Hand-over note, visit to a school-supplies catalogue house

They want a two-wheeled teaching robot car, sold as a kit to schools for ages 10 to 15. A class builds it with simple hand tools, then programs it over USB to follow a taped line, avoid obstacles, react to light and claps, and show simple pictures. They expect 3,000 a year.

What they need:
- Storage trays allow 200 mm long, 160 mm wide and 125 mm high. Mass with cells: 650 g at most.
- At least 0.45 m/s on level classroom floors and tables, with fresh cells and 150 g of add-ons on top.
- Power: 6 V from four household cells, AA or AAA, lasting a 45-minute lesson.
- Their floor tape is 19 mm wide, black on white.
- Their add-on plates take M3 screws on a 35 mm square. Their brackets have M3 holes 15 mm apart.
- At least four spare sockets for pupils' own switches. These and the reset must be reachable without tools. The cells must not be.
- Children lean on it: 50 N down on the top. It gets knocked: 30 N backwards on the obstacle sensor.
- Pupils write the programs, so full-power starts and reversals will happen, and it must not fall over.
- They want the electronics visible when the robot is opened, but out of reach of fingers.

Money: 35 euros works cost for the kit with its electronics, and no more than 15,000 euros of tooling in all.

The maker is a general small-products firm. It has injection and rubber presses, CNC mills and lathes, a laser, press brakes, welding, printers and a board assembly line. Outside suppliers do castings, stampings, extrusions, springs, plating, anodising, painting and bare boards, and there are the usual catalogue houses for motors, fasteners and connectors.

The designer's answer:

**What the brief comes down to**

The robot may weigh 650 g and carries 150 g. Three cases set the structure: 50 N down on the top, 30 N backwards on the obstacle sensor, and a full-power start. The tooling limit rules out large moulds. Positions below are from the floor under the axle.

**Moving at 0.45 m/s**

1. *Gearmotors.* Two plastic TT gearmotors, 48:1, drive the wheels. Metal gearmotors with a supported shaft are stronger but work against the 35 euro aim. Each gives 0.02 N m at 125 rpm and 0.078 N m at stall. Rolling 0.72 kg at an assumed 5 % resistance takes 0.72 × 9.81 × 0.05 × 0.04 = 0.014 N m, or 0.007 per wheel.

2. *Wheel size.* The common 65 mm wheel gives 0.43 m/s at the rated 125 rpm, and would rely on the motors running faster than rated. An 80 mm wheel gives π × 0.080 × 125 / 60 = 0.52 m/s. It has to be our own: a moulded ABS rim and a silicone tyre, the same on both sides, so two moulds cover it.

3. *The wheel shaft.* The wheel overhangs on an acetal shaft. With a hand on the middle of the shell each wheel carries (50 + 7) / 2 = 28 N, acting 12 mm from where the flats begin. The flatted section has a modulus of about 10 mm³, so the stress is 28 × 12 / 10 = 34 MPa, against about 65 for acetal. A hand at the shell's side edge puts 48 N on one wheel and 58 MPa in its shaft, which leaves little, and the notch at the flats, not counted here, takes from that.

**Keeping it on its feet**

4. *Third support.* A 12.7 mm ball caster sits 81.5 mm ahead of the axle. Behind the axle it would leave the line probes to dip at a hard stop. In front, it holds their height from 24 mm away.

5. *The tail.* The centre of mass is estimated at 17 mm ahead of the axle, so 0.57 × 9.81 × 0.017 = 0.095 N m holds the nose down. Both motors at stall give 0.156, so the nose lifts. A speed ramp in software fails as soon as a pupil writes around it. A second caster could take weight off the drive wheels on an uneven floor. Instead the deck folds down into a tail whose runner stands 6 mm above the floor and touches after about 6 degrees. The centre of mass is then still ahead of the axle, and the nose drops back.

6. *Cells under the deck.* On top of the deck, the 16 mm holder would lift the board, shell and head to 125.5 mm, over the limit. It hangs below, between the gearboxes, with 0.7 mm to each.

7. *AA, not AAA.* The boards draw 0.36 A at 5 V, about 0.5 A from the cells through the boost stage. The motors add roughly 0.4 to 0.5 A. A lesson needs about 0.7 Ah, too much for AAA at that current.

**A body without a body mould**

8. *Folded sheet.* A moulded chassis would swallow the tooling budget. Chassis, shell, carrier and head bracket are 1.5 mm aluminium 5052-H32, laser-cut and folded. They weigh roughly 160 g. Even 1.0 mm steel would add about 150 g and bring the robot to 720 g.

9. *One chassis piece.* Front bar, front wall, ramp, deck, motor walls, wings and tail are one blank. The wings sweep back at 45 degrees ahead of the tyres and reach 70 mm from the centreline, against the tyres' 70.5, so a chair leg glances off. Clinch nuts hold the main board's standoffs, the shell's thumb screws and the battery parts.

10. *Shell.* Its front legs lie on the ramp under two thumb screws, and its rear tongues drop into deck slots, so it comes off by hand. Even with feet free to spread, 50 N gives 1,590 N mm across 86 mm of sheet: 1,590 / (86 × 1.5² / 6) = 49 MPa, against about 160 at yield. The add-on square is centred 1.5 mm ahead of the axle, so 150 g there hardly changes the balance.

**A head that survives a knock**

11. *Height.* The ultrasonic transducers sit 97.5 mm up, with their lower edges just above the shell's top.

12. *Load path.* The head board bolts to a bracket, and the bracket to a carrier standing on two tabs of the chassis. On the tabs alone, 30 N × 67 mm = 2,010 N mm would bend two strips 9 mm wide at about 300 MPa, and they would yield. Two brass stays from the front wall, 43 mm up, take the knock. The carrier's weakest place, its slotted slope, then sees 75 MPa.

**Sensing, power and leads**

13. *Line probes.* Three probes at 11.3 mm pitch suit the 19 mm tape. With the middle one centred, the outer lenses clear the tape's edges by 0.6 mm.

14. *Boards.* The main board stands 6 mm above the deck, under a clear cover 10 mm above it. It has six spare sockets. The USB socket and power switch stand on its rear edge, reached through the shell's rear arch. The picture display sits behind a smoked face, below the head.

15. *Leads.* Motor and battery leads rise through two grommets of 10 mm bore that pass their plugs. The battery has the only XH connector, so it cannot be plugged in wrongly. A tie on each motor keeps pull off the solder tags. Sensor leads run between the shell's front legs.

16. *Closing in the cells.* A black acrylic cover hooks into the tail and is held by one screw. It is an insulator, which matters 0.3 mm from the cells. With its front corners cut back, a flat cover would leave both ends of the front cell open to a fingertip, and the holder's finger openings, 29 mm wide, would leave the sides of the front and rear cells open. So the corners are full, and three strips 14 mm high stand on the cover in front of the openings. They come off with it, which leaves the openings free for lifting cells out. The front two stand either side of the battery standoff. The rear one stands 4.2 mm off the holder, as the cover slides 3.8 mm forward to leave the tail. Its corners then pass the motor nuts by 0.5 mm.

**Making**

- Chassis, shell, carrier, bracket: laser, press brake, anodise. Chassis, carrier and bracket have holes drilled in a jig.
- Shield face, board cover, battery cover: laser-cut acrylic, with no tooling. The battery cover's strips are cemented on.
- Rim: injection moulded, with slides for the tyre channel.
- Tyre: compression moulded, parting round the tread.
- Thumb screws: turned brass, nickel plated.
- Four boards: bought bare, assembled in house.
- Bought: gearmotors, caster, battery holder, standoffs, grommets, fasteners, connectors.

**Assembly**

1. At the factory: press in nuts, bushes and studs, solder the boards, rivet the display to its face, cement the strips to the battery cover.
2. Bolt in the gearmotors, then the caster, battery holder and battery standoff.
3. Fit the line board, then the main board. Bring up the battery plug first, then the motor plugs.
4. Fit stays, carrier, bracket, head board and shield face.
5. Plug in the sensor leads and fit the clear cover.
6. Stretch on the tyres, push on the wheels and drive their screws.
7. Insert the cells, close their cover and fit the shell.

Pupils need a cross-head screwdriver and a 5.5 mm spanner. Cells are changed from below by undoing one screw.

**Check against the brief**

- Size: met, 173.5 × 141 × 110 mm in a tray space of 200 × 160 × 125, over line board, battery tongue, tyres and head.
- Mass: 570 g estimated, to be weighed.
- Speed: met by calculation, 0.52 m/s at rated load against 0.45.
- 150 g of add-ons: met. It is 1.5 N on a shell sized for 50.
- 45 minutes: to be tested.
- 19 mm tape: the pitch fits. Reading from 10.5 mm up is to be tested.
- Obstacles, light, claps and pictures: transducers, light sensors, microphone and display are provided for. Their working is to be tested with pupils' programs.
- Add-ons: met, M3 on a 35 mm square on the shell, and 15 mm apart on the carrier's sides and the bar.
- Spare sockets: met, six where four are asked. They and the reset are reached without tools.
- Cells out of reach without a tool: met. The screwed cover closes the holder from below, corners included, and its strips guard the finger openings. The widest gap left is 4.2 mm, too narrow for a fingertip.
- 50 N on top: in the middle, shell and shaft have margin. At the side edges the shaft has little, and the shell outside its slots is still to be worked out. That case and the gearbox housings are to be tested.
- 30 N on the head: bracket and carrier have margin. The front wall and the joints are to be tested.
- Full-power starts: the tail limits the pitch. To be tested, reversals included.
- Visible electronics, out of reach: visible is met, out of reach is missed. The clear cover guards the main board from above, but its edges and the sensor boards stay open. Before release both need clear acrylic guards that leave only sockets, leads, switch, reset, microphone and sensor faces free; their room under the shell, weight and cost have to be worked out. The model doesn't yet have these guards.
- Hand-tool build: to be tried with a class.
- Cost and tooling: not costed. Before release, both need working out at 3,000 a year, against 35 euros a kit and 15,000 euros of tooling. Folded sheet, TT gearmotors and only two moulds serve them.

Two weak spots stay open. The wheel shaft has no outer bearing: unless a sum with the notch and a side-edge test both clear it, it needs one, or the metal gearmotors. A hard start lifts the probes off the line for a moment: the catalogue house has to be asked whether line-following lessons allow that.

Weak spots I accept, as the floors are level: the tail catches on ramps that begin with a break of more than about 6 degrees, and the caster housing clears the floor by only 4 mm.

design.py (build123d, millimetres) builds the pieces and their assembly, and ends with product, the parts list, where each made piece names the folder of its shop programs. Its other words: bodies: what moves as one, the first standing still; joins: how the copies of a body hold; joints: a tree, each at 0 in the pose drawn; couples: gears, screws, belts and cables; rolls: how it runs on the floor; cables: drawn only; order: each copy with the way it comes from, and how far; show: about six seconds of the product at work; along: threaded on before the wire is fixed; in_place: wound, tied or threaded where it sits; carries: the load of its use; yearly: how many are made in a year; spec: the ratings, loads, sizes and flows of such a product; drives: what moves each axis; tools: tool points with their payload; unit: two parts of one bought reducer or screw. Part 1 of 2:

FILE: design.py
"""Explorer a two-wheeled teaching robot. x to its left, y to its rear, z up; the axle stands above the origin."""
import math

from build123d import *


# Folded sheet, plastic sheet and laminate
SHEET, BEND_R = 1.5, 1.5
BEND_ZONE = SHEET + BEND_R
ACRYLIC, LAMINATE = 2, 1.6
M3, M3_PITCH, M3_FREE, M3_LOOSE = 3, 0.5, 3.2, 3.4
CORNER_R = 2

# Wheel
TYRE_R, WHEEL_W, TRACK = 40, 17, 124
AXLE_Z = TYRE_R
LIP_R, LIP_W, BED_R, BARREL_R = 33, 1.7, 31.2, 29.5
WEB_Z, RIM_WALL, DRAFT = 2.1, 1.6, 1.5
SPOKES, SPOKE_W, DISH, WHEEL_ANGLE = 5, 7.2, 3, 12
GROOVE_FROM, GROOVE_TO, GROOVE_W, GROOVE_DEPTH = 18, 27.5, 1, 0.4
HUB_R, RECESS_R, SCREW_SEAT, SCREW_HOLE = 6.5, 3.75, 3.2, 2.4
BOSS_R, BOSS_END = 4.4, -11.4
TREAD_POCKETS, POCKET_W, POCKET_DEPTH, TREAD_RIB, SHOULDER_R = 40, 3.6, 1.2, 3, 2.5
SEAM_W, SEAM_H = 0.6, 0.15  # the mould's parting line round the tread
TYRE_STRETCH = 0.7  # on the radius, 2 %

# Chassis
DECK_Z, DECK_HALF, WALL_X, WALL_Y = 61.5, 48.5, 50, -74.5
DECK_END = 58
KNEE_Z, SLOPE = 47.5, 48
BAR_Z, BAR_FRONT, BAR_HALF, BAR_CLIP = 17, -101.5, 58.5, 12
BAR_SLOT, SENSOR_Y = 42, -96.5
BUSH_X, BUSH_Y, BUSH_PITCH, BUSH_D, BUSH_H = 28.5, -96.8, 15, 5.4, 5
LEG_X, TAB_FROM, TAB_TO, TAB_Z, TAB_FRONT = 35.5, 25, 34, 30.5, -86
WINDOW_HALF, WINDOW_FROM, WINDOW_END = 19.5, 9.5, -50.5
WING_ANGLE, WING_L, WING_BOTTOM, WING_TOP, WING_CLIP = 45, 29, 18.7, 45.7, 5.5
VENT_FROM, VENT_Z, VENT_SPAN, VENT_STEP, VENT_W = 5.5, 22.3, 18.5, 5, 2
SIDE_FRONT, SIDE_NOSE, SIDE_BOTTOM = -40, 8, 26.5
SIDE_END, SIDE_CLIP = 29, 12
TAIL_Z, TAIL_HALF, RUNNER_HALF, RUNNER_L = 6, 20, 12, 8  # clear of the floor until the nose has risen 6 degrees
WIRE_HOLE, WIRE_HOLE_D, GROMMET_D, GROMMET_BORE, GROMMET_LIP = (38.5, 41), 14, 18, 10, 2  # the motor and battery plugs pass the bore
LIGHTENING, LIGHTENING_W = ((-33, 52), (16, 40)), 16  # y and length of the deck's openings
CLINCH_D = 4.2  # PEM S-M3 nut

# Shell
SHELL_Z, SHELL_HALF, SHELL_LEG = 89, 49, 25
SHELL_REAR, REAR_SLOPE, SHELL_END = 34, 45, 54.5
LEG_GAP, ARCH_FRONT, REAR_LEG = 0.5, 44, 14
ARCH_REAR = 8
TONGUE_X, TONGUE_W, TONGUE_L, TONGUE_PLAY = 41, 8, 4.5, 0.3
SLOT_X, SLOT_Y, SLOT_HALF, SLOT_CRANK, SLOT_W, ADD_ON_PITCH = 28.3, -1.5, 20.5, 5.5, 6, 35
THUMB_X, THUMB_UP, THUMB_D, THUMB_H = 38.5, 9, 8, 6.5
KNURL_RIBS, KNURL_DEPTH = 32, 0.2
THUMB_L, THUMB_NECK, THUMB_NECK_D, THUMB_SLOT = 6, 1.3, 2.3, (3.6, 5.2)

# Carrier, head and shield
CARRIER_Y, CARRIER_Z, CARRIER_KNEE, CARRIER_END = -91, 74.5, 65.5, -54
CARRIER_HALF, CHEEK_X, CHEEK_END, CHEEK_HOLE_Y, CHEEK_HOLES = 21.5, 25.5, -82.5, -86, (41.5, 56.5)
FOOT_X, FOOT_END, FOOT_SCREW = 35, -77.5, (30.3, -82)
CARRIER_SLOT, CARRIER_SLOT_END, CARRIER_NOTCH = 12, -80.5, -63
CARRIER_SLOT_FROM, LEAD_WINDOW_Z, LEAD_WINDOW_H = 4.2, 42, 10
STAY_X, STAY_Z = 14, 43  # two standoffs from the front wall to the carrier take a knock on the head
BRACKET_Y, BRACKET_HALF, BRACKET_END, BRACKET_SCREW = -83.4, 20, -71.5, (16, -76.5)
BRACKET_TOP = 87.5
HEAD_SCREW_X, HEAD_SCREW_Z, SPARE_HOLE_X, CENTRE_HOLE_D = 15, 83, 6.5, 5
EYE_X, EYE_Z, EYE_D, EYE_H, EYE_PINS = 16.5, 97.5, 16, 12, 10
LIGHT_X, LIGHT_UP, LIGHT_D, LIGHT_H, LIGHT_PINS = 27.3, 0.8, 5, 5, 2.54
HEAD_OUTLINE = [(6.5, -11.5, 1), (10.5, -18.5, 1.5), (19, -18.5, 1.5), (31, 0.5, 3), (23.3, 12, 2), (10, 12, 1), (8, 9.5, 1)]
FACE_Z, FACE_STANDOFF, FACE_SCREW_X, FACE_SCREW_DOWN = 55, 10, 18.5, 17
FACE_OUTLINE = [(9.2, -16, 1), (15.5, -22.5, 1), (21, -22.5, 1), (34.5, -7.5, 1), (36.2, 10, 1), (31.4, 15, 1), (24.5, 16, 1), (20.5, 20.7, 1), (6.4, 20.7, 1), (4, 18.5, 1)]
RIVET_PITCH, RIVET_D, RIVET_HOLE, RIVET_LOOSE, RIVET_HEAD = (52, 20), 2, 2.1, 2.4, 4
PANEL_SIZE, PANEL_GAP = (60, 27), 1.2  # behind the smoked face

# Main board, cover and line board
BOARD_HALF, BOARD_FRONT, BOARD_END, BOARD_STANDOFF, COVER_STANDOFF, SLIM_AF = 45, -51, 30, 6, 10, 4.7
STANDOFF_AF, STANDOFF_STUD = 5.5, 6
BOARD_SCREWS, COVER_SCREWS = ((40.5, 8), (40.5, -46.5)), ((40.5, 18.5), (29, -36))
COVER_HALF, COVER_FRONT, COVER_EAR, COVER_EAR_FROM = 41, -42, 44.5, 14
RESET_AT, BUZZER_AT, MIC_AT, COVER_HOLE_D = (-27, -11), (-8, -30), (10, -45.5), 6  # the reset button stands 1 above the cover
LINE_HALF, LINE_FRONT, LINE_END, LINE_HOLES, WASHER = 14, -14, 21, (10, 17), 0.5
PROBE_PITCH, PROBE_Y, PROBE_SIZE, PROBE_PINS = 11.3, -8.6, (4.9, 6.4, 7), (2.5, 2.8)
PH_PITCH, PH_H, PH_BACK, PH_MOUTH, PH_PLUG_L = 2, 5.5, 1.6, -4.4, 6.85  # JST PH, side entry
XH_PITCH, XH_W, XH_H, XH_BACK, XH_MOUTH, XH_FLOOR = 2.5, 7.4, 6.1, -2.2, -9.2, -3.2  # JST XH, side entry
XH_PLUG, XH_RIB, XH_FLANGE, XH_PIN, XH_PIN_Z = (5.7, 7.5, 4.1), 0.7, (7.3, 0.8, 5.7), 0.64, 3.05  # JST XHP-2
PICO_PITCH, PICO_SIZE, PICO_PLUG_TOP = 1.25, (6.75, 3.2, 4.2), 5.7  # Molex PicoBlade, top entry
PLUG_GRIP = 0.04
SPARE_PORTS = [(side * 39, y, side * 90) for side in (1, -1) for y in (-24, -33.5)]
POWER_PORTS = [(18, 24.7, 180), (-18, 24.7, 180)]  # left motor, right motor
BATTERY_PORT = (-28.5, BOARD_END + XH_MOUTH, 180)  # the only XH socket, so that the battery's plug fits nowhere else
USB_AT, USB_SIZE = (0, BOARD_END + 0.5), (8.9, 7.3, 3.2)  # the middle of its mouth
SWITCH_AT, SWITCH_SIZE, SWITCH_PITCH = (29.5, BOARD_END - 3.3), (12.7, 6.6, 7), 4.7
BUS_PORTS = [(37, -14.5, 90), (37, -4, 90), (-37, -4, -90)]  # head, line board, expression board
FRONT_PORT, FRONT_SOCKET = (19.5, -47), (7.9, 4.5, 6)  # JST PH, top entry
HEAD_PORT, PANEL_PORT, LINE_PORT = (1, 2), (0, -3), (0, 14)

# TT gearmotor: the shaft is its z axis, the face that lies on the wall is z = 0, the motor points to -x
BOX_FRONT, BOX_BACK, BOX_W, BOX_T, BOX_WALL, NECK_END = 11.3, -26, 22.5, 18.8, 1.2, -37
SHAFT_D, SHAFT_FLATS, SHAFT_OUT, JOURNAL_D, PIN_D, PLAY = 5.4, 3.7, 9, 5, 2, 0.1  # TT shaft
MOUNT_X, MOUNT_PITCH, PEG_X, PEG_D, COLLAR_D = -20.5, 17.5, -11, 4, 7.2  # TT mounting face
CAN_R, CAN_FLATS, CAN_FRONT, CAN_END, CAP_END, TAG_PITCH = 10.1, 15.1, -27.2, -47.2, -52, 7
SLEEVE_T, MOTOR_WIRE, TIE_X, TIE_W, TIE_T = 0.4, 1.2, -42.5, 2.5, 1
MODULE, BACKLASH, GEAR_CENTRES = 0.5, 0.14, 11.25
PINION_TEETH, CROWN_TEETH, FIRST_PAIR, NEXT_PAIR = 8, 24, (9, 36), (15, 30)  # 48:1

# Ball caster, battery holder and its cover
BALL_D, CASTER_Y, CASTER_H, CASTER_CUP, CASTER_PITCH, CASTER_FLANGE, CASTER_EAR = 12.7, -81.5, 13.5, 15.5, 25, 1.5, 7.5
HOLDER_Y, HOLDER_SIZE, HOLDER_WALL, HOLDER_FLOOR, CELL_PITCH, HOLDER_SCREWS = 16, (58, 62, 16), 1.5, 2.2, 15, 45
CELL_D, CELL_L, CELL_BAY = 14.3, 50.3, 14.6  # IEC LR6
LID_T, LID_STANDOFF, LID_FRONT, LID_SCREW, LID_EAR = 3, 17, -13, (0, -19.5), 6  # 0.3 under the thickest LR6 cell
LID_NOSE, LID_NOSE_HALF, LID_TONGUE_W, LID_TONGUE_OUT = -18, 19, 12, 2
STRIP_HALF, STRIP_FROM, STRIP_H, STRIP_GAP, STRIP_BACK = 17, 3.5, 14, 0.5, 4.2  # the rear strip stands back, so that the cover can slide out of the tail

# Places that follow from the sizes
SIDES = (1, -1)
X, Y, Z = Vector(1, 0, 0), Vector(0, 1, 0), Vector(0, 0, 1)
ON_FLOOR = (Align.CENTER, Align.CENTER, Align.MIN)
HANGING = (Align.CENTER, Align.CENTER, Align.MAX)
RUN = 1 / math.tan(math.radians(SLOPE))
UPHILL = Y.rotate(Axis.X, SLOPE)
RAMP = Plane((0, WALL_Y, KNEE_Z), x_dir=X, z_dir=Z.rotate(Axis.X, SLOPE))
DECK_FRONT = WALL_Y + (DECK_Z - KNEE_Z) * RUN
TAIL_Y = DECK_END + BEND_ZONE
LID_Z = DECK_Z - SHEET - LID_STANDOFF - LID_T
BUSHES = [(BUSH_X, BUSH_Y), (BUSH_X + BUSH_PITCH, BUSH_Y), (BUSH_X + BUSH_PITCH * (1 + 0.5**0.5), BUSH_Y + BUSH_PITCH * 0.5**0.5)]
BOARD_Z = DECK_Z + BOARD_STANDOFF
COVER_Z = BOARD_Z + LAMINATE + COVER_STANDOFF
FACE_Y = CARRIER_Y - FACE_STANDOFF
STAY_L = WALL_Y - CARRIER_Y - SHEET
CASTER_STUDS = [(side * CASTER_PITCH / 2, CASTER_Y, BAR_Z) for side in SIDES]
HOLDER_HOLES = [(0, HOLDER_Y + side * HOLDER_SCREWS / 2) for side in SIDES]
MOTOR_Z = -BOX_T / 2
CELL_Z = HOLDER_FLOOR + CELL_D / 2
CELLS = [((k - 1.5) * CELL_PITCH, SIDES[k % 2]) for k in range(4)]


def both(points):
    """The points and their twins on the other side."""
    return [(side * p[0], *p[1:]) for p in points for side in SIDES]


def whole(half):
    """A symmetric outline from its right half."""
    return [*half, *[(-p[0], *p[1:]) for p in reversed(half)]]


def seat(point, normal=Z, across=X):
    """A place whose z axis is the normal."""
    return Location(Plane(point, x_dir=across, z_dir=normal))


def outline(corners):
    """A face through corners (x, y), rounded where a corner is (x, y, radius)."""
    points = [c[:2] for c in corners]
    if sum(a[0] * b[1] - a[1] * b[0] for a, b in zip(points, points[1:] + points[:1])) < 0:
        points.reverse()
    with BuildSketch(mode=Mode.PRIVATE) as face:
        Polygon(*points, align=None)
        for x, y, radius in [c for c in corners if len(c) > 2]:
            fillet(face.vertices().sort_by_distance((x, y, 0))[0], radius)
    return face.sketch


def folded(path):
    """The section of a folded sheet: path is one face, and the metal lies to its right."""
    points = [Vector(p) for p in path]
    ways = [(b - a).normalized() for a, b in zip(points, points[1:])]
    face, back = [], []
    for point, before, after in zip(points, ways[:1] + ways, ways + ways[-1:]):
        behind = point + (before + after).cross(Z) * SHEET / (1 + before.dot(after))
        turn = before.cross(after).Z
        radii = [(), ()] if abs(turn) < 1e-6 else [(BEND_R,), (BEND_ZONE,)][:: 1 if turn > 0 else -1]
        face.append((point.X, point.Y, *radii[0]))
        back.append((behind.X, behind.Y, *radii[1]))
    return outline(face + back[::-1])


def setback(angle):
    """From the outer corner of a bend to where its radius starts."""
    return BEND_ZONE * math.tan(math.radians(angle / 2))


def make_chassis():
    bar_rear, lintel, side_top = WALL_Y - BEND_R, TAB_Z + BEND_R, DECK_Z - BEND_ZONE
    wing_root = Vector(DECK_HALF + setback(WING_ANGLE), WALL_Y)
    wing_way = X.rotate(Axis.Z, WING_ANGLE)
    wing_face = Plane(wing_root, x_dir=wing_way, z_dir=wing_way.cross(Z))
    sill = RAMP.from_local_coords((0, WINDOW_FROM))
    with BuildPart() as chassis:
        # Bar, front wall, ramp and deck: the left half
        with BuildSketch(Plane.YZ):
            add(folded([(bar_rear - 1, BAR_Z), (WALL_Y, BAR_Z), (WALL_Y, KNEE_Z), (DECK_FRONT, DECK_Z), (DECK_END, DECK_Z)]))
        extrude(amount=DECK_HALF)
        with BuildSketch(Plane.XY.offset(BAR_Z)):
            add(outline([(0, BAR_FRONT), (BAR_HALF - BAR_CLIP, BAR_FRONT, CORNER_R), (BAR_HALF, BAR_FRONT + BAR_CLIP, CORNER_R), (BAR_HALF, bar_rear, CORNER_R), (0, bar_rear)]))
        extrude(amount=-SHEET)
        with Locations((0, bar_rear, 0)):
            Box(LEG_X, 2 * BEND_ZONE, lintel, align=Align.MIN, mode=Mode.SUBTRACT)  # window between the legs
        # Tab that carries the carrier
        with BuildSketch(Plane.YZ.offset(TAB_FROM)):
            add(folded([(TAB_FRONT, TAB_Z), (WALL_Y, TAB_Z), (WALL_Y, lintel + 1)]))
        extrude(amount=TAB_TO - TAB_FROM)
        fillet([e for e in chassis.edges().filter_by(Axis.Z) if abs(e.center().Y - TAB_FRONT) < 0.01], CORNER_R)
        # Wing with five vents
        with BuildSketch(Plane.XY.offset(WING_BOTTOM)):
            add(folded([wing_root + wing_way * BEND_ZONE, wing_root, (DECK_HALF - 1, WALL_Y)]))
        extrude(amount=WING_TOP - WING_BOTTOM)
        with BuildSketch(wing_face):
            add(outline([(BEND_ZONE, WING_BOTTOM), (WING_L - WING_CLIP, WING_BOTTOM, CORNER_R), (WING_L, WING_BOTTOM + WING_CLIP, CORNER_R), (WING_L, WING_TOP, 3), (BEND_ZONE, WING_TOP)]))
            for step in [k * VENT_STEP for k in range(-2, 3)]:
                with Locations((VENT_FROM + (VENT_SPAN + step) / 2, VENT_Z + (VENT_SPAN - step) / 2)):
                    SlotCenterToCenter((VENT_SPAN - abs(step)) * 2**0.5, VENT_W, rotation=45, mode=Mode.SUBTRACT)
        extrude(amount=-SHEET)
        # Side wall between two reliefs
        with BuildSketch(Plane.XY.offset(DECK_Z)):
            with Locations((WALL_X, (SIDE_FRONT + SIDE_END) / 2)):
                Rectangle(2 * BEND_ZONE, SIDE_END - SIDE_FRONT)
            with Locations((WALL_X, SIDE_FRONT - SHEET / 2), (WALL_X, SIDE_END + SHEET / 2)):
                SlotOverall(2 * (BEND_ZONE + SHEET), SHEET)
        extrude(amount=-SHEET, mode=Mode.SUBTRACT)
        with BuildSketch(Plane.XZ.offset(-SIDE_FRONT)):
            add(folded([(WALL_X - BEND_ZONE - 1, DECK_Z), (WALL_X, DECK_Z), (WALL_X, side_top - 0.5)]))
        extrude(amount=SIDE_FRONT - SIDE_END)
        with BuildSketch(Plane.YZ.offset(WALL_X)):
            nose = SIDE_FRONT - SIDE_NOSE
            add(outline([(SIDE_FRONT, side_top), (SIDE_FRONT, side_top - SHEET, CORNER_R), (nose, side_top - SHEET - SIDE_NOSE, 3), (nose, SIDE_BOTTOM, CORNER_R),
                         (SIDE_END - SIDE_CLIP, SIDE_BOTTOM, 3), (SIDE_END, SIDE_BOTTOM + SIDE_CLIP, 3), (SIDE_END, side_top)]))
            with Locations((0, AXLE_Z)):  # TT gearmotor face
                Circle(COLLAR_D / 2 + 0.4, mode=Mode.SUBTRACT)
                with Locations((PEG_X, 0)):
                    Circle(PEG_D / 2 + 0.25, mode=Mode.SUBTRACT)
                with Locations((MOUNT_X, MOUNT_PITCH / 2), (MOUNT_X, -MOUNT_PITCH / 2)):
                    Circle(M3_FREE / 2, mode=Mode.SUBTRACT)
        extrude(amount=-SHEET)
        mirror(about=Plane.YZ)
        fillet(chassis.edges().filter_by(Axis.Z).group_by(Axis.Y)[-1], CORNER_R)
        # Tail with a runner, which stops the robot from rearing over, and a slot for the battery cover
        with BuildSketch(Plane.YZ):
            add(folded([(DECK_END - 1, DECK_Z), (TAIL_Y, DECK_Z), (TAIL_Y, TAIL_Z), (TAIL_Y - RUNNER_L, TAIL_Z)]))
        extrude(amount=TAIL_HALF, both=True)
        with BuildSketch(Plane.XZ.offset(-TAIL_Y)):
            for side in SIDES:
                add(outline([(side * x, z) for x, z in [(TAIL_HALF, LID_Z), (RUNNER_HALF, TAIL_Z + RUNNER_L), (RUNNER_HALF, 0), (TAIL_HALF, 0)]]))
            with Locations((0, LID_Z + LID_T / 2)):
                Rectangle(LID_TONGUE_W + 2 * TONGUE_PLAY, LID_T + 2 * TONGUE_PLAY)
        extrude(amount=RUNNER_L, mode=Mode.SUBTRACT)
        fillet(chassis.edges().filter_by(Axis.Z).group_by(Axis.Z)[0], CORNER_R)
        # Cable window, which runs from the ramp into the deck
        with BuildSketch(RAMP):
            with Locations((0, WINDOW_FROM + 10)):
                RectangleRounded(2 * WINDOW_HALF, 20, CORNER_R)
        extrude(amount=-BEND_ZONE, mode=Mode.SUBTRACT)
        with BuildSketch(Plane.XY.offset(DECK_Z)):
            add(outline(whole([(WINDOW_HALF, (sill.Y + DECK_FRONT) / 2 + CORNER_R), (WINDOW_HALF, WINDOW_END, CORNER_R)])))
            for y, length in LIGHTENING:
                with Locations((0, y)):
                    RectangleRounded(length, LIGHTENING_W, 4)
            with Locations(*both([WIRE_HOLE])):
                Circle(WIRE_HOLE_D / 2)
            with Locations(*both([(TONGUE_X, SHELL_END - SHEET / 2)])):
                Rectangle(TONGUE_W + 2 * TONGUE_PLAY, SHEET + 2 * TONGUE_PLAY)
            with Locations(*both(BOARD_SCREWS), *HOLDER_HOLES, LID_SCREW):
                Circle(CLINCH_D / 2)
        extrude(amount=-BEND_ZONE, mode=Mode.SUBTRACT)
        with BuildSketch(RAMP):
            with Locations(*both([(THUMB_X, THUMB_UP)])):
                Circle(CLINCH_D / 2)
        extrude(amount=-SHEET, mode=Mode.SUBTRACT)
        with BuildSketch(Plane.XZ.offset(-WALL_Y)):
            with Locations(*both([(STAY_X, STAY_Z)])):
                Circle(CLINCH_D / 2)
        extrude(amount=-SHEET, mode=Mode.SUBTRACT)
        with BuildSketch(Plane.XY.offset(TAB_Z)):  # tapped in the sheet
            with Locations(*both([FOOT_SCREW])):
                Circle(M3 / 2)
        extrude(amount=-SHEET, mode=Mode.SUBTRACT)
        with BuildSketch(Plane.XY.offset(BAR_Z)):
            with Locations((0, SENSOR_Y)):
                SlotOverall(BAR_SLOT, M3_FREE)
            with Locations(*both(BUSHES)):
                Circle(BUSH_D / 2)
            with Locations(*[stud[:2] for stud in CASTER_STUDS]):
                Circle(M3 / 2)
        extrude(amount=-SHEET, mode=Mode.SUBTRACT)
    return chassis.part


def make_shell():
    front = Plane(RAMP.from_local_coords((0, LEG_GAP, SHEET)), x_dir=X, z_dir=RAMP.z_dir)
    rear = Plane((0, SHELL_REAR, SHELL_Z), x_dir=X, z_dir=Z.rotate(Axis.X, -REAR_SLOPE))
    toe, arch = front.origin, SHELL_HALF - SHELL_LEG
    heel_z = SHELL_Z - (SHELL_END - SHELL_REAR) * math.tan(math.radians(REAR_SLOPE))
    with BuildPart() as shell:
        with BuildSketch(Plane.YZ):
            add(folded([(toe.Y, toe.Z), (toe.Y + (SHELL_Z - toe.Z) * RUN, SHELL_Z), (SHELL_REAR, SHELL_Z), (SHELL_END, heel_z), (SHELL_END, DECK_Z)]))
        extrude(amount=SHELL_HALF, both=True)
        # Arches that leave four legs
        with BuildSketch(front):
            RectangleRounded(2 * arch, 2 * ARCH_FRONT, CORNER_R)
        extrude(amount=-SHEET, mode=Mode.SUBTRACT)
        with BuildSketch(rear):
            with Locations((0, ARCH_REAR + 20)):
                RectangleRounded(2 * (SHELL_HALF - REAR_LEG), 40, CORNER_R)
        extrude(amount=-10, mode=Mode.SUBTRACT)
        fillet(shell.edges().filter_by(Axis((0, 0, 0), RAMP.z_dir)).group_by(Axis.Y)[0], CORNER_R)
        # Tongues that drop into the deck
        with BuildSketch(Plane.XZ.offset(-SHELL_END)):
            for x in (TONGUE_X, -TONGUE_X):
                add(outline([(x + u, *rest) for u, *rest in whole([(TONGUE_W / 2, DECK_Z), (TONGUE_W / 2, DECK_Z - TONGUE_L, CORNER_R)])]))
        extrude(amount=SHEET)
        # Two cranked slots and four tapped holes for add-ons
        with BuildSketch(Plane.XY.offset(SHELL_Z)):
            with Locations((0, SLOT_Y)):
                mitre = SLOT_W / 2 * math.tan(math.radians(22.5))
                inner, outer = SLOT_X - SLOT_W / 2, SLOT_X + SLOT_W / 2
                for side in SIDES:
                    add(outline([(side * x, y) for x, y in [(inner, -SLOT_HALF - mitre), (outer, mitre - SLOT_HALF), (outer, SLOT_HALF - mitre), (inner, SLOT_HALF + mitre)]]))
                    for end in SIDES:
                        with Locations((side * (SLOT_X + SLOT_CRANK / 2), end * (SLOT_HALF + SLOT_CRANK / 2))):
                            SlotCenterToCenter(SLOT_CRANK * 2**0.5, SLOT_W, rotation=45 * side * end)
                with GridLocations(ADD_ON_PITCH, ADD_ON_PITCH, 2, 2):
                    Circle(M3 / 2)
        extrude(amount=-SHEET, mode=Mode.SUBTRACT)
        with BuildSketch(front):
            with Locations(*both([(THUMB_X, THUMB_UP - LEG_GAP)])):
                SlotOverall(THUMB_SLOT[1], THUMB_SLOT[0], rotation=90)  # takes up the scatter of the bends
        extrude(amount=-SHEET, mode=Mode.SUBTRACT)
    return shell.part


def make_carrier():
    foot_z, cheek_front = TAB_Z + SHEET, CARRIER_Y + BEND_ZONE
    bottom, cheek_top = foot_z + BEND_R, CARRIER_KNEE - setback(90 - SLOPE)
    with BuildPart() as carrier:
        # Front plate, slope and roof: the left half
        with BuildSketch(Plane.YZ):
            add(folded([(CARRIER_Y, bottom), (CARRIER_Y, CARRIER_KNEE), (CARRIER_Y + (CARRIER_Z - CARRIER_KNEE) * RUN, CARRIER_Z), (CARRIER_END, CARRIER_Z)]))
        extrude(amount=CARRIER_HALF)
        # Cheek, folded back
        with BuildSketch(Plane.XY.offset(bottom)):
            add(folded([(CHEEK_X, CHEEK_END), (CHEEK_X, CARRIER_Y), (CARRIER_HALF - 1, CARRIER_Y)]))
        extrude(amount=cheek_top - bottom)
        fillet([e for e in carrier.edges().filter_by(Axis.X) if abs(e.center().Y - CHEEK_END) + abs(e.center().Z - cheek_top) < 0.01], CORNER_R)
        with BuildSketch(Plane.YZ.offset(CHEEK_X)):
            with Locations(*[(CHEEK_HOLE_Y, z) for z in CHEEK_HOLES]):
                Circle(M3 / 2)
        extrude(amount=-SHEET, mode=Mode.SUBTRACT)
        # Foot, folded out from the cheek
        with BuildSketch(Plane.XZ.offset(-cheek_front)):
            add(folded([(CHEEK_X, bottom + 1), (CHEEK_X, foot_z), (CHEEK_X + BEND_R + 1, foot_z)]))
        extrude(amount=cheek_front - CHEEK_END)
        with BuildSketch(Plane.XY.offset(foot_z)):
            add(outline([(CHEEK_X + BEND_R, cheek_front), (FOOT_X, cheek_front, CORNER_R), (FOOT_X, FOOT_END, CORNER_R), (CHEEK_X + BEND_R, FOOT_END, 1)]))
            with Locations(FOOT_SCREW):
                Circle(M3_LOOSE / 2, mode=Mode.SUBTRACT)
        extrude(amount=-SHEET)
        mirror(about=Plane.YZ)
        fillet(carrier.edges().filter_by(Axis.Z).group_by(Axis.Y)[-1], CORNER_R)
        # Slot through the slope, lead window, notch and screw holes
        with BuildSketch(Plane.YZ):
            over, under = [Vector(0, CARRIER_Y, CARRIER_KNEE) + UPHILL * CARRIER_SLOT_FROM + RAMP.z_dir * way * BEND_ZONE for way in SIDES]
            add(outline([(over.Y, over.Z), (under.Y, under.Z), (CARRIER_SLOT_END, under.Z), (CARRIER_SLOT_END, CARRIER_Z + 1), (over.Y, CARRIER_Z + 1)]))
        extrude(amount=CARRIER_SLOT / 2, both=True, mode=Mode.SUBTRACT)
        with BuildSketch(Plane.XZ.offset(-CARRIER_Y)):
            with Locations((0, LEAD_WINDOW_Z)):
                RectangleRounded(CARRIER_SLOT + 2, LEAD_WINDOW_H, CORNER_R)
            with Locations(*both([(FACE_SCREW_X, FACE_Z - FACE_SCREW_DOWN), (STAY_X, STAY_Z)])):
                Circle(M3_LOOSE / 2)
        extrude(amount=-SHEET, mode=Mode.SUBTRACT)
        with BuildSketch(Plane.XY.offset(CARRIER_Z)):
            with Locations((0, CARRIER_END)):
                RectangleRounded(CARRIER_SLOT, 2 * (CARRIER_END - CARRIER_NOTCH), CORNER_R)
            with Locations(*both([BRACKET_SCREW])):
                Circle(M3 / 2)
        extrude(amount=-SHEET, mode=Mode.SUBTRACT)
    return carrier.part


def make_head_bracket():
    """Its origin is the middle of its outer corner."""
    with BuildPart() as bracket:
        with BuildSketch(Plane.YZ):
            add(folded([(BRACKET_END - BRACKET_Y, 0), (0, 0), (0, BRACKET_TOP - CARRIER_Z)]))
        extrude(amount=BRACKET_HALF, both=True)
        fillet(bracket.edges().filter_by(Axis.Z).group_by(Axis.Y)[-1] + bracket.edges().filter_by(Axis.Y).group_by(Axis.Z)[-1], CORNER_R)
        with BuildSketch(Plane.XZ):
            with Locations((0, HEAD_SCREW_Z - CARRIER_Z)):
                Circle(CENTRE_HOLE_D / 2)
                with GridLocations(2 * SPARE_HOLE_X, 1, 2, 1):
                    Circle(M3_LOOSE / 2)
                with GridLocations(2 * HEAD_SCREW_X, 1, 2, 1):
                    Circle(CLINCH_D / 2)
        extrude(amount=-SHEET, mode=Mode.SUBTRACT)
        with BuildSketch():
            with Locations(*both([(BRACKET_SCREW[0], BRACKET_SCREW[1] - BRACKET_Y)])):
                Circle(M3_LOOSE / 2)
        extrude(amount=SHEET, mode=Mode.SUBTRACT)
    return bracket.part


def make_shield_face():
    with BuildPart() as face:
        with BuildSketch():
            add(outline(whole(FACE_OUTLINE)))
            with GridLocations(*RIVET_PITCH, 2, 2):
                Circle(RIVET_LOOSE / 2, mode=Mode.SUBTRACT)
            with Locations(*both([(FACE_SCREW_X, -FACE_SCREW_DOWN)])):
                Circle(M3_LOOSE / 2, mode=Mode.SUBTRACT)
        extrude(amount=ACRYLIC)
    return face.part


def make_board_cover():
    with BuildPart() as cover:
        with BuildSketch():
            add(outline(whole([(COVER_HALF, COVER_FRONT, 3), (COVER_HALF, COVER_EAR_FROM, 1), (COVER_EAR, COVER_EAR_FROM, CORNER_R), (COVER_EAR, BOARD_END, CORNER_R)])))
            with Locations(*both(COVER_SCREWS)):
                Circle(M3_LOOSE / 2, mode=Mode.SUBTRACT)
            with Locations(RESET_AT, BUZZER_AT):
                Circle(COVER_HOLE_D / 2, mode=Mode.SUBTRACT)
            with Locations(*[port[:2] for port in BUS_PORTS]):  # windows over the sensor plugs
                RectangleRounded(PICO_SIZE[1], PICO_SIZE[0] + 1, 1, mode=Mode.SUBTRACT)
        extrude(amount=ACRYLIC)
    return cover.part


def make_battery_cover():
    """It shuts the cells in: its tongue lies in the tail's slot, one screw holds its ear, and its strips guard the holder's finger openings"""
    half, shoulder = HOLDER_SIZE[0] / 2, TAIL_Y - SHEET - TONGUE_PLAY
    holder_front, holder_end = [HOLDER_Y + way * HOLDER_SIZE[1] / 2 for way in (-1, 1)]
    with BuildPart() as cover:
        with BuildSketch():
            add(outline(whole([(LID_EAR, LID_SCREW[1] - LID_EAR, 4), (LID_EAR, LID_NOSE, 2), (LID_NOSE_HALF, LID_NOSE, 2), (LID_NOSE_HALF, LID_FRONT, 2), (half, LID_FRONT, 3), (half, holder_end, 3),
                               (RUNNER_HALF, shoulder, 3), (LID_TONGUE_W / 2, shoulder, 0.3), (LID_TONGUE_W / 2, TAIL_Y + LID_TONGUE_OUT, 1.5)])))
            with Locations(LID_SCREW):
                Circle(M3_LOOSE / 2, mode=Mode.SUBTRACT)
        extrude(amount=LID_T)
        with BuildSketch(Plane.XY.offset(LID_T)):  # cemented strips, the front two either side of the battery standoff
            with Locations((0, holder_end + STRIP_BACK + ACRYLIC / 2)):
                Rectangle(2 * STRIP_HALF, ACRYLIC)
            with Locations(*both([((STRIP_FROM + STRIP_HALF) / 2, holder_front - STRIP_GAP - ACRYLIC / 2)])):
                Rectangle(STRIP_HALF - STRIP_FROM, ACRYLIC)
        extrude(amount=STRIP_H)
    return cover.part


def make_rim():
    half, web_back, hub_top = WHEEL_W / 2, WEB_Z - RIM_WALL, WHEEL_W / 2 - DISH
    lean = math.tan(math.radians(DRAFT))
    shaft_end = WALL_X - SHEET + SHAFT_OUT - TRACK / 2

    def dish(below):
        return outline([(0, -half), (BARREL_R + 1, -half), (BARREL_R + 1, half - below), (BARREL_R, half - below), (HUB_R, hub_top - below), (0, hub_top - below)])

    with BuildPart() as spokes:
        with BuildSketch(Plane.XY.offset(web_back)):
            with Locations(((HUB_R - 3 + BARREL_R + 0.7) / 2, 0)):
                Rectangle(BARREL_R + 0.7 - HUB_R + 3, SPOKE_W + 0.3)
        extrude(amount=half, taper=DRAFT)
        revolve(Plane.XZ * dish(0), Axis.Z, mode=Mode.INTERSECT)
    with BuildPart() as hollow:
        with BuildSketch(Plane.XY.offset(web_back)):
            with Locations(((HUB_R + BARREL_R - 0.4) / 2, 0)):
                RectangleRounded(BARREL_R - 0.4 - HUB_R, SPOKE_W + 0.3 - 2 * RIM_WALL, 1)
        extrude(amount=half, taper=DRAFT)
        revolve(Plane.XZ * dish(RIM_WALL), Axis.Z, mode=Mode.INTERSECT)
    with BuildPart() as groove:
        with BuildSketch(Plane.XY.offset(WEB_Z)):
            with Locations(((GROOVE_FROM + GROOVE_TO) / 2, 0)):
                SlotOverall(GROOVE_TO - GROOVE_FROM, GROOVE_W)
        extrude(amount=half)
        revolve(Plane.XZ * dish(GROOVE_DEPTH), Axis.Z, mode=Mode.SUBTRACT)
    with BuildPart() as rim:
        with BuildSketch(Plane.XZ):  # hub, web and barrel, with a channel for the tyre
            add(outline([(0, BOSS_END), (BOSS_R - 0.2, BOSS_END, 0.3), (BOSS_R + 0.1, web_back, 0.8), (BARREL_R - 0.25, web_back, 0.1), (BARREL_R - 0.25 + (half + web_back) * lean, -half),
                         (LIP_R - 0.05, -half, 0.4), (LIP_R, LIP_W - half), (BED_R, LIP_W - half + 0.1), (BED_R, half - LIP_W - 0.1), (LIP_R, half - LIP_W), (LIP_R - 0.05, half, 0.4),
                         (BARREL_R, half), (BARREL_R - (half - WEB_Z) * lean, WEB_Z, 0.6), (HUB_R + 0.1, WEB_Z), (HUB_R - 0.1, hub_top + 0.4, 0.3), (0, hub_top + 0.4)]))
        revolve(axis=Axis.Z)
        with PolarLocations(0, SPOKES):
            add(spokes.part)
            add(hollow.part, mode=Mode.SUBTRACT)
            add(groove.part, mode=Mode.SUBTRACT)
        with Locations((0, 0, SCREW_SEAT)):
            Cone(RECESS_R - 0.15, RECESS_R + 0.05, half - SCREW_SEAT, align=ON_FLOOR, mode=Mode.SUBTRACT)
        with Locations((0, 0, SCREW_SEAT)):
            Cone(SCREW_HOLE / 2 + 0.1, SCREW_HOLE / 2, SCREW_SEAT - shaft_end, align=HANGING, mode=Mode.SUBTRACT)
        with BuildSketch(Plane.XY.offset(shaft_end)):  # slip fit on the TT gearmotor's flatted shaft, whose end the screw draws against its floor
            Circle((SHAFT_D + PLAY) / 2)
            Rectangle(SHAFT_FLATS + PLAY, 2 * SHAFT_D, mode=Mode.INTERSECT)
        extrude(amount=BOSS_END - shaft_end, mode=Mode.SUBTRACT)
        chamfer(rim.faces().sort_by(Axis.Z)[0].inner_wires()[0].edges(), 0.4)
    return rim.part


def make_tyre():
    half, rib, bore, land = WHEEL_W / 2, WHEEL_W / 2 - LIP_W - 0.1, BED_R - TYRE_STRETCH, LIP_R - TYRE_STRETCH
    crown = TYRE_R - SEAM_H
    with BuildPart() as tyre:
        with BuildSketch(Plane.XZ):
            side = [(bore, rib, 0.5), (land, rib), (land + 0.05, half, 0.3), (crown - 0.15, half, SHOULDER_R), (crown, TREAD_RIB / 2), (crown, SEAM_W / 2), (TYRE_R, SEAM_W / 2)]
            add(outline([*side, *[(r, -z, *rest) for r, z, *rest in reversed(side)]]))
        revolve(axis=Axis.Z)
        for way in SIDES:  # tread pockets, open to the sides
            with BuildSketch(Plane.XY.offset(way * TREAD_RIB / 2)):
                with PolarLocations(crown, TREAD_POCKETS, start_angle=180 / TREAD_POCKETS - WHEEL_ANGLE):
                    Rectangle(2 * POCKET_DEPTH, POCKET_W)
            extrude(amount=way * half, mode=Mode.SUBTRACT)
    return tyre.part


def make_thumb_screw():
    with BuildPart() as screw:
        Cylinder(THUMB_D / 2, THUMB_H, align=ON_FLOOR)
        chamfer(screw.edges().filter_by(GeomType.CIRCLE).sort_by(Axis.Z)[-1], 0.4)
        with BuildSketch():  # straight knurl
            with PolarLocations(THUMB_D / 2, KNURL_RIBS):
                RegularPolygon(KNURL_DEPTH, 4)
        extrude(amount=THUMB_H, mode=Mode.SUBTRACT)
        Cylinder(THUMB_NECK_D / 2, THUMB_NECK, align=HANGING)
        with Locations((0, 0, -THUMB_NECK)):
            Cylinder(M3 / 2, THUMB_L - THUMB_NECK, align=HANGING)
        chamfer(screw.edges().filter_by(GeomType.CIRCLE).sort_by(Axis.Z)[0], 0.4)
    return screw.part


# Circuit boards, bare


def pico_pins(port):
    """Where the four pins of a top-entry socket pass the board."""
    return [(port[0], port[1] + (k - 1.5) * PICO_PITCH) for k in range(4)]


def make_main_board():
    with BuildPart() as board:
        with BuildSketch():
            add(outline(whole([(BOARD_HALF, BOARD_FRONT, 3), (BOARD_HALF, BOARD_END, 3)])))
            with Locations(*both(BOARD_SCREWS + COVER_SCREWS)):
                Circle(M3_FREE / 2, mode=Mode.SUBTRACT)
            with Locations(*[pin for port in BUS_PORTS for pin in pico_pins(port)]):
                Circle(0.25, mode=Mode.SUBTRACT)
            with Locations(*both([FRONT_PORT])), GridLocations(PH_PITCH, 1, 3, 1):
                Circle(0.375, mode=Mode.SUBTRACT)
            with Locations(SWITCH_AT), GridLocations(SWITCH_PITCH, 1, 3, 1):
                Circle(0.6, mode=Mode.SUBTRACT)
            with Locations(BATTERY_PORT[:2]), GridLocations(XH_PITCH, 1, 2, 1):
                Circle(0.5, mode=Mode.SUBTRACT)
        extrude(amount=LAMINATE)
    return board.part


def make_head_board():
    with BuildPart() as board:
        with BuildSketch():
            add(outline(whole(HEAD_OUTLINE)))
            with Locations(*both([(HEAD_SCREW_X, HEAD_SCREW_Z - EYE_Z)])):
                Circle(M3_FREE / 2, mode=Mode.SUBTRACT)
            with Locations(*both([(EYE_X, way * EYE_PINS / 2) for way in SIDES] + [(LIGHT_X, LIGHT_UP + way * LIGHT_PINS / 2) for way in SIDES])):
                Circle(0.45, mode=Mode.SUBTRACT)
        extrude(amount=LAMINATE)
    return board.part


def make_line_board():
    with BuildPart() as board:
        with BuildSketch():
            add(outline(whole([(LINE_HALF, LINE_FRONT, 1), (LINE_HALF, LINE_END, 1)])))
            with Locations((0, 0), *both([LINE_HOLES])):
                Circle(M3_FREE / 2, mode=Mode.SUBTRACT)
            with Locations((0, PROBE_Y)), GridLocations(PROBE_PITCH, 1, 3, 1), GridLocations(*PROBE_PINS, 2, 2):
                Circle(0.4, mode=Mode.SUBTRACT)
        extrude(amount=LAMINATE)
    return board.part


def make_expression_board():
    with BuildPart() as board:
        with BuildSketch():
            RectangleRounded(*PANEL_SIZE, 1)
            with GridLocations(*RIVET_PITCH, 2, 2):
                Circle(RIVET_HOLE / 2, mode=Mode.SUBTRACT)
        extrude(amount=LAMINATE)
    return board.part


# Bought: sensors, sockets and plugs


def make_transducer():
    with BuildPart() as can:
        Cylinder(EYE_D / 2, EYE_H, align=ON_FLOOR)
        fillet(can.edges().sort_by(Axis.Z)[-1], 0.5)
        with Locations((0, 0, EYE_H - 0.8)):
            Cylinder(EYE_D / 2 - 1, 5, align=HANGING, mode=Mode.SUBTRACT)
        with Locations((0, 0, EYE_H - 5.8)):
            Cone(1.5, 4, 3, align=ON_FLOOR)  # radiating cone
        with BuildSketch(Plane.XY.offset(EYE_H)):  # grille
            for outer in (6.9, 5.2, 3.5):
                Circle(outer)
                Circle(outer - 1, mode=Mode.SUBTRACT)
            with PolarLocations(5, 3, start_angle=70):
                Rectangle(6, 0.7, mode=Mode.SUBTRACT)
            with PolarLocations(6.4, 3, start_angle=10), Locations((0, 0), (-3.4, 0)):
                Rectangle(1.6, 0.7, mode=Mode.SUBTRACT)
            Circle(1.7)
        extrude(amount=-0.8, mode=Mode.SUBTRACT)
        with GridLocations(1, EYE_PINS, 1, 2):
            Cylinder(0.35, LAMINATE + 0.5, align=HANGING)
    return can.part


def make_light_sensor():
    with BuildPart() as sensor:
        Cylinder(LIGHT_D / 2, LIGHT_H, align=ON_FLOOR)
        fillet(sensor.edges().sort_by(Axis.Z)[-1], 2.2)
        with GridLocations(1, LIGHT_PINS, 1, 2):
            Box(0.5, 0.5, LAMINATE + 1, align=HANGING)
    return sensor.part


def make_line_probe():
    with BuildPart() as probe:
        Box(*PROBE_SIZE, align=ON_FLOOR)
        with Locations((0, 0, PROBE_SIZE[2])), GridLocations(1, PROBE_PINS[1], 1, 2):
            Cylinder(1.2, 0.8, align=HANGING, mode=Mode.SUBTRACT)  # emitter and receiver
        with GridLocations(PROBE_SIZE[0], 1, 2, 1):
            Box(0.4, 0.4, PROBE_SIZE[2], align=ON_FLOOR, mode=Mode.SUBTRACT)  # seam between their two chambers
        with GridLocations(*PROBE_PINS, 2, 2):
            Box(0.45, 0.45, LAMINATE + 1, align=HANGING)
    return probe.part


def make_ph_socket(ways):
    """Its mouth looks to -y."""
    width = (ways + 2) * PH_PITCH
    with BuildPart() as socket:
        with Locations((0, (PH_BACK + PH_MOUTH) / 2, 0)):
            Box(width, PH_BACK - PH_MOUTH, PH_H, align=ON_FLOOR)
        with BuildSketch(Plane.XZ.offset(-PH_MOUTH)):
            with Locations((0, PH_H / 2)):
                Rectangle(width - 2.2, PH_H - 1.2)
            with Locations((0, PH_H)):
                Rectangle((ways - 1) * PH_PITCH, 2)  # keyway
        extrude(amount=PH_MOUTH, mode=Mode.SUBTRACT)
        with Locations((0, 0, PH_H / 2)), GridLocations(PH_PITCH, 1, ways, 1):
            Box(0.5, 3.4, 0.5, align=(Align.CENTER, Align.MAX, Align.CENTER))  # pins
        with Locations((0, PH_BACK + 1.2, 0)), GridLocations(PH_PITCH, 1, ways, 1):
            Box(0.5, 2.4, 0.3, align=ON_FLOOR)  # solder tails
    return socket.part


def make_ph_plug(ways):
    """Drawn where it sits in its socket."""
    width = (ways + 2) * PH_PITCH - 2.2 + PLUG_GRIP
    with BuildPart() as plug:
        with BuildSketch(Plane.XZ):
            with Locations((0, PH_H / 2)):
                Rectangle(width, PH_H - 1.2)
                with Locations((0, PH_H / 2 - 0.6)):
                    Rectangle((ways - 1) * PH_PITCH - 0.2, 1.2)  # key
                with GridLocations(PH_PITCH, 1, ways, 1):
                    Rectangle(0.5, 0.5, mode=Mode.SUBTRACT)
        extrude(amount=PH_PLUG_L)
        with Locations((0, -PH_PLUG_L + 0.4, PH_H / 2)), GridLocations(width + 0.8, 1, 2, 1):
            Box(0.8, 0.8, PH_H - 1.2)  # finger grips
    return plug.part


def xh_section(more):
    """The XH plug across its length, with its two guide ribs; more widens it."""
    width, _, height = XH_PLUG
    with BuildSketch(mode=Mode.PRIVATE) as section:
        with Locations((0, XH_PIN_Z)):
            Rectangle(width + more, height)
        with Locations((0, XH_PIN_Z + (height + XH_RIB) / 2)), GridLocations(width - 2, 1, 2, 1):
            Rectangle(0.8, XH_RIB)
    return section.sketch


def make_battery_socket():
    """Its mouth looks to -y"""
    with BuildPart() as socket:
        with Locations((0, (XH_BACK + XH_MOUTH) / 2, 0)):
            Box(XH_W, XH_BACK - XH_MOUTH, XH_H, align=ON_FLOOR)
        with GridLocations(XH_W - 1.2, 1, 2, 1):
            Box(1.2, -2 * XH_BACK, XH_PIN_Z, align=ON_FLOOR)  # heels
        with BuildSketch(Plane.XZ.offset(-XH_FLOOR)):
            add(xh_section(0))
            with Locations((0, XH_H)), GridLocations(XH_PLUG[0] - 2, 1, 2, 1):
                Rectangle(0.8, 2)  # keyways
        extrude(amount=XH_FLOOR - XH_MOUTH, mode=Mode.SUBTRACT)
        with Locations((0, XH_PIN / 2, XH_PIN_Z)), GridLocations(XH_PITCH, 1, 2, 1):
            Box(XH_PIN, -XH_MOUTH - 1, XH_PIN, align=(Align.CENTER, Align.MAX, Align.CENTER))  # pins
            Box(XH_PIN, XH_PIN, XH_PIN_Z + 3.4, align=(Align.CENTER, Align.MAX, Align.MAX))
    return socket.part


def make_battery_plug():
    """Drawn where it sits in its socket"""
    with BuildPart() as plug:
        with BuildSketch(Plane.XZ.offset(-XH_FLOOR)):
            add(xh_section(PLUG_GRIP))
            with Locations((0, XH_PIN_Z)), GridLocations(XH_PITCH, 1, 2, 1):
                Rectangle(XH_PIN, XH_PIN, mode=Mode.SUBTRACT)
        extrude(amount=XH_PLUG[1])
        with Locations((0, XH_FLOOR - XH_PLUG[1], XH_PIN_Z - XH_PLUG[2] / 2)):
            Box(*XH_FLANGE, align=(Align.CENTER, Align.MIN, Align.MIN))  # finger grip
    return plug.part


def make_front_socket():
    length, width, height = FRONT_SOCKET
    with BuildPart() as socket:
        Box(length, width, height, align=ON_FLOOR)
        with BuildSketch(Plane.XY.offset(height)):
            Rectangle(length - 1.1, width - 1.1)
            with Locations((0, width / 2)):
                Rectangle(2 * PH_PITCH - 1, 1.2)  # keyway
        extrude(amount=1.7 - height, mode=Mode.SUBTRACT)
        with Locations((0, 0, -3.4)), GridLocations(PH_PITCH, 1, 3, 1):
            Box(0.5, 0.5, height + 2.6, align=ON_FLOOR)  # pins
    return socket.part


def make_usb_socket():
    """Its mouth looks to y."""
    width, depth, height = USB_SIZE
    with BuildPart() as socket:
        with BuildSketch(Plane.XZ):
            with Locations((0, height / 2)):
                SlotOverall(width, height)
        extrude(amount=depth)
        with BuildSketch(Plane.XZ):
            with Locations((0, height / 2)):
                SlotOverall(width - 0.6, height - 0.6)
        extrude(amount=depth - 1, mode=Mode.SUBTRACT)
        with Locations((0, -depth, height / 2)):
            Box(6.7, depth - 1, 0.7, align=(Align.CENTER, Align.MIN, Align.CENTER))  # tongue
    return socket.part


def make_power_switch():
    """Its slider looks to y."""
    width, depth, height = SWITCH_SIZE
    with BuildPart() as switch:
        Box(width, depth, height, align=ON_FLOOR)
        with Locations((0, depth / 2, height / 2)):
            Box(3, 4, 3, align=(Align.CENTER, Align.MIN, Align.CENTER))  # slider
        with GridLocations(SWITCH_PITCH, 1, 3, 1):
            Box(0.8, 0.5, LAMINATE + 1, align=HANGING)
    return switch.part


def make_pico_socket():
    length, width, height = PICO_SIZE
    with BuildPart() as socket:
        Box(length, width, height, align=ON_FLOOR)
        with BuildSketch(Plane.XY.offset(height)):
            Rectangle(length - 1, width - 0.9)
            with Locations((0, width / 2)):
                Rectangle(2, 1.2)  # keyway
        extrude(amount=1.4 - height, mode=Mode.SUBTRACT)
        with Locations((0, -width / 2, 0)), GridLocations(1.6, 1, 3, 1):
            Box(0.7, 0.6, 1.1, align=ON_FLOOR, mode=Mode.SUBTRACT)
        with GridLocations(PICO_PITCH, 1, 4, 1):
            Box(0.32, 0.32, LAMINATE + 0.8, align=HANGING)
    return socket.part


def make_pico_plug():
    """Drawn where it sits in its socket."""
    length, width, _ = PICO_SIZE
    with BuildPart() as plug:
        with BuildSketch(Plane.XY.offset(1.4)):
            Rectangle(length - 1 + PLUG_GRIP, width - 0.9)
            with Locations((0, width / 2 - 0.45)):
                Rectangle(1.8, 0.9)  # key
        extrude(amount=PICO_PLUG_TOP - 1.4)
    return plug.part


# Bought: the TT gearmotor


def gear(teeth, shift, turn=0):
    """An involute gear's face; a tooth points along the angle turn."""
    pitch_r, pressure = MODULE * teeth / 2, math.radians(20)
    base, root, tip = pitch_r * math.cos(pressure), pitch_r + MODULE * (shift - 1.25), pitch_r + MODULE * (shift + 0.9)
    start = max(base, root + 0.05)

    def flank(radius, tooth, way):
        roll = math.acos(min(base / radius, 1))
        half = (MODULE * (math.pi / 2 + 2 * shift * math.tan(pressure)) - BACKLASH / 2) / (2 * pitch_r) + math.tan(pressure) - pressure - math.tan(roll) + roll
        return (X * radius).rotate(Axis.Z, turn + 360 * tooth / teeth + way * math.degrees(half))

    edges = []
    for k in range(teeth):
        edges += [Edge.make_three_point_arc(*[flank(r, k, way) for r in (start, (start + tip) / 2, tip)]) for way in SIDES]
        gap = [flank(start, k, 1), flank(root, k, 1), flank(root, k + 1, -1), flank(start, k + 1, -1)]
        edges += [Edge.make_line(a, b) for a, b in [(flank(tip, k, -1), flank(tip, k, 1)), *zip(gap, gap[1:])]]
    face = Face(Wire(edges))
    return face if face.normal_at().Z > 0 else -face


def can_section(less=0):
    """The flatted round of a size 130 motor, across x."""
    with BuildSketch(mode=Mode.PRIVATE) as section:
        with Locations((0, MOTOR_Z)):
            Circle(CAN_R - less)
            Rectangle(3 * CAN_R, CAN_FLATS - 2 * less, mode=Mode.INTERSECT)
    return section.sketch


def motor_axis(x):
    return seat((x, 0, MOTOR_Z), -X, Y)


def make_gearbox_half(keep):
    middle, length = (BOX_FRONT + BOX_BACK) / 2, BOX_FRONT - BOX_BACK
    with BuildPart() as box:
        with BuildSketch():
            add(outline([(BOX_BACK, -BOX_W / 2), (BOX_FRONT, -BOX_W / 2, 5), (BOX_FRONT, BOX_W / 2, 5), (BOX_BACK, BOX_W / 2)]))
        extrude(amount=-BOX_T)
        with BuildSketch(Plane.YZ.offset(BOX_BACK)):  # neck that cups the motor
            add(can_section(CAN_R - BOX_W / 2))
        extrude(amount=NECK_END - BOX_BACK)
        with BuildSketch(Plane.YZ.offset(CAN_FRONT)):
            add(can_section())
        extrude(amount=NECK_END - CAN_FRONT, mode=Mode.SUBTRACT)
        with BuildSketch(Plane.XY.offset(-BOX_WALL)):  # gear room
            with Locations((middle, 0)):
                RectangleRounded(length - 2 * BOX_WALL, BOX_W - 2 * BOX_WALL, 5 - BOX_WALL)
            with Locations((MOUNT_X, 0)), GridLocations(1, MOUNT_PITCH, 1, 2):
                Circle(2.5, mode=Mode.SUBTRACT)
        extrude(amount=2 * BOX_WALL - BOX_T, mode=Mode.SUBTRACT)
        with Locations(motor_axis(BOX_BACK)):
            Cylinder(3.1, 6, mode=Mode.SUBTRACT)
        with BuildSketch(Plane.XY.offset(MOTOR_Z)):  # lug and the strap's hooks
            with Locations((BOX_FRONT + 2.3, 0)):
                SlotOverall(6.8, 5.4)
            with Locations((BOX_FRONT + 3, 0)):
                Circle(M3 / 2, mode=Mode.SUBTRACT)
            with Locations((NECK_END + 4, 0)), GridLocations(1, BOX_W + 0.6, 1, 2):
                Rectangle(2, 1.2)
        extrude(amount=1.5, both=True)
        Cylinder(COLLAR_D / 2, 1, align=ON_FLOOR)
        with Locations((PEG_X, 0, 0)):
            Cylinder(PEG_D / 2, 2, align=ON_FLOOR)
        with Locations((-GEAR_CENTRES, 0, MOTOR_Z)):
            Cylinder(PIN_D / 2, BOX_T - 0.6, mode=Mode.SUBTRACT)
        Cylinder((SHAFT_D + PLAY) / 2, 6, mode=Mode.SUBTRACT)  # plain bearings
        with Locations((0, 0, -BOX_T)):
            Cylinder((JOURNAL_D + PLAY) / 2, 6, mode=Mode.SUBTRACT)
        with Locations((MOUNT_X, 0, MOTOR_Z)), GridLocations(1, MOUNT_PITCH, 1, 2):
            Cylinder(3.1 / 2, BOX_T, mode=Mode.SUBTRACT)
        split(bisect_by=Plane.XY.offset(MOTOR_Z), keep=keep)
    return box.part

def make_motor_can():
    with BuildPart() as can:
        with BuildSketch(Plane.YZ.offset(CAN_FRONT)):
            add(can_section())
        extrude(amount=CAN_END - CAN_FRONT)
        with Locations(motor_axis(CAN_FRONT)):
            Cylinder(3, 1.6, align=HANGING)  # front bearing
            with Locations((0, 0, 1)):
                Cylinder(6.7, CAN_FRONT - CAN_END, align=ON_FLOOR, mode=Mode.SUBTRACT)  # between the two magnets
            Cylinder((PIN_D + PLAY / 2) / 2, 6, mode=Mode.SUBTRACT)
    return can.part


def make_motor_cap():
    with BuildPart() as cap:
        with BuildSketch(Plane.YZ.offset(CAN_END)):
            add(can_section())
        extrude(amount=CAP_END - CAN_END)
        fillet(cap.faces().sort_by(Axis.X)[0].edges(), 0.6)
        with Locations(motor_axis(CAP_END)):
            Cylinder(5, 2, align=ON_FLOOR)  # rear bearing
            with Locations((0, 0, -1)):
                Cylinder(5, CAN_END - CAP_END, align=HANGING, mode=Mode.SUBTRACT)
            Cylinder((PIN_D + PLAY / 2) / 2, 6, mode=Mode.SUBTRACT)
        with Locations((CAN_END - 2, 0, MOTOR_Z - CAN_FLATS / 2)), GridLocations(1, TAG_PITCH, 1, 2):
            Box(2, 0.4, 2.2, align=HANGING)  # solder tags
    return cap.part


def make_motor_rotor():
    """Shaft, three-pole armature and commutator"""
    front = -GEAR_CENTRES - MODULE * CROWN_TEETH / 2 + 1.5
    with BuildPart() as rotor:
        with BuildSketch(Plane.YZ.offset(CAN_FRONT - 4)):
            with Locations((0, MOTOR_Z)):
                Circle(6.3)
                with PolarLocations(5, 3):
                    Rectangle(4, 1.6, mode=Mode.SUBTRACT)
        extrude(amount=-12)
        with Locations(motor_axis(front)):
            Cylinder(PIN_D / 2, front - CAP_END + 2.6, align=ON_FLOOR)
        with Locations(motor_axis(CAN_FRONT - 1 - PLAY)):
            Cylinder(2.2, CAN_FRONT - CAP_END - 2 - 2 * PLAY, align=ON_FLOOR)
    return rotor.part


def make_motor_pinion():
    with BuildPart() as pinion:
        with BuildSketch(Plane(motor_axis(-GEAR_CENTRES - MODULE * CROWN_TEETH / 2 + 1.5))):
            add(gear(PINION_TEETH, 0.1, 180 / PINION_TEETH))
            Circle(PIN_D / 2, mode=Mode.SUBTRACT)
        extrude(amount=4.5)
    return pinion.part


def make_crown_gear():
    pitch_r, back = MODULE * CROWN_TEETH / 2, MOTOR_Z - MODULE * (PINION_TEETH / 2 + 1.3)
    with BuildPart() as tooth:
        with BuildSketch(Plane.YZ.offset(pitch_r)):
            add(outline(whole([(0.42, back), (0.1, back + 1)])))
        extrude(amount=0.9)
    with BuildPart() as crown:
        with Locations((0, 0, BOX_WALL + PLAY - BOX_T)):
            Cylinder(1.6, 9.4, align=ON_FLOOR)
        with Locations((0, 0, back)):
            Cylinder(pitch_r + 1, 1.2, align=HANGING)
        with PolarLocations(0, CROWN_TEETH):
            add(tooth.part)
        with BuildSketch(Plane.XY.offset(back - 1.2)):
            add(gear(FIRST_PAIR[0], 0.4, 180))
        extrude(amount=-3.4)
        Cylinder((PIN_D + PLAY) / 2, 2 * BOX_T, mode=Mode.SUBTRACT)
    return crown.part


def make_stepped_gear(teeth, shift, turn, hub, wheel, pinion, bore):
    """A wheel and the next stage's pinion in one; hub, wheel and pinion are ranges of z."""
    with BuildPart() as stepped:
        with Locations((0, 0, hub[0])):
            Cylinder(3.2, hub[1] - hub[0], align=ON_FLOOR)
        for (low, high), face in ((wheel, gear(teeth, shift)), (pinion, gear(NEXT_PAIR[0], 0.2, turn))):
            with BuildSketch(Plane.XY.offset(low)):
                add(face)
            extrude(amount=high - low)
        Cylinder((bore + PLAY) / 2, 2 * BOX_T, mode=Mode.SUBTRACT)
    return stepped.part


def make_idler_gear():
    return make_stepped_gear(FIRST_PAIR[1], -0.4, 0, (-17.5, -4.5), (-16.2, -13.8), (-7.2, -4.5), JOURNAL_D)


def make_third_gear():
    return make_stepped_gear(NEXT_PAIR[1], -0.2, 180, (-8, -1.3), (-6.6, -4.7), (-4.7, -1.6), PIN_D)


def make_gear_pin():
    with BuildPart() as pin:
        with Locations((0, 0, MOTOR_Z)):
            Cylinder(PIN_D / 2, BOX_T - 0.6)
    return pin.part


def make_output_shaft():
    with BuildPart() as shaft:
        with BuildSketch(Plane.XY.offset(-4.4)):
            add(gear(NEXT_PAIR[1], -0.2))
        extrude(amount=2.5)
        with Locations((0, 0, -BOX_WALL - PLAY)):
            Cylinder(COLLAR_D / 2, 1, align=HANGING)
            Cylinder(JOURNAL_D / 2, BOX_T - BOX_WALL - PLAY, align=HANGING)
            Cylinder(SHAFT_D / 2, 2.8, align=ON_FLOOR)
        with BuildSketch(Plane.XY.offset(SHAFT_OUT)):
            Circle(SHAFT_D / 2)
            Rectangle(SHAFT_FLATS, SHAFT_D, mode=Mode.INTERSECT)
            Circle(0.85, mode=Mode.SUBTRACT)  # for the wheel's screw
        extrude(amount=-SHAFT_OUT)
    return shaft.part


def make_motor_strap():
    with BuildPart() as strap:
        with BuildSketch(Plane.XY.offset(MOTOR_Z)):
            edge = BOX_W / 2
            add(outline([(NECK_END + 7, edge + 0.8), (CAP_END - 1, edge + 0.8, 2), (CAP_END - 1, -edge - 0.8, 2), (NECK_END + 7, -edge - 0.8),
                         (NECK_END + 7, -edge), (CAP_END, -edge, 1), (CAP_END, edge, 1), (NECK_END + 7, edge)]))
        extrude(amount=3.5, both=True)
        with Locations(motor_axis(CAP_END)):
            Cylinder(7.3, 1, align=ON_FLOOR)
            Cylinder(5.05, 1, align=ON_FLOOR, mode=Mode.SUBTRACT)
        with Locations((NECK_END + 4, 0, MOTOR_Z)):
            Box(2, BOX_W + 4, 3.2, mode=Mode.SUBTRACT)  # windows that catch the hooks
    return strap.part
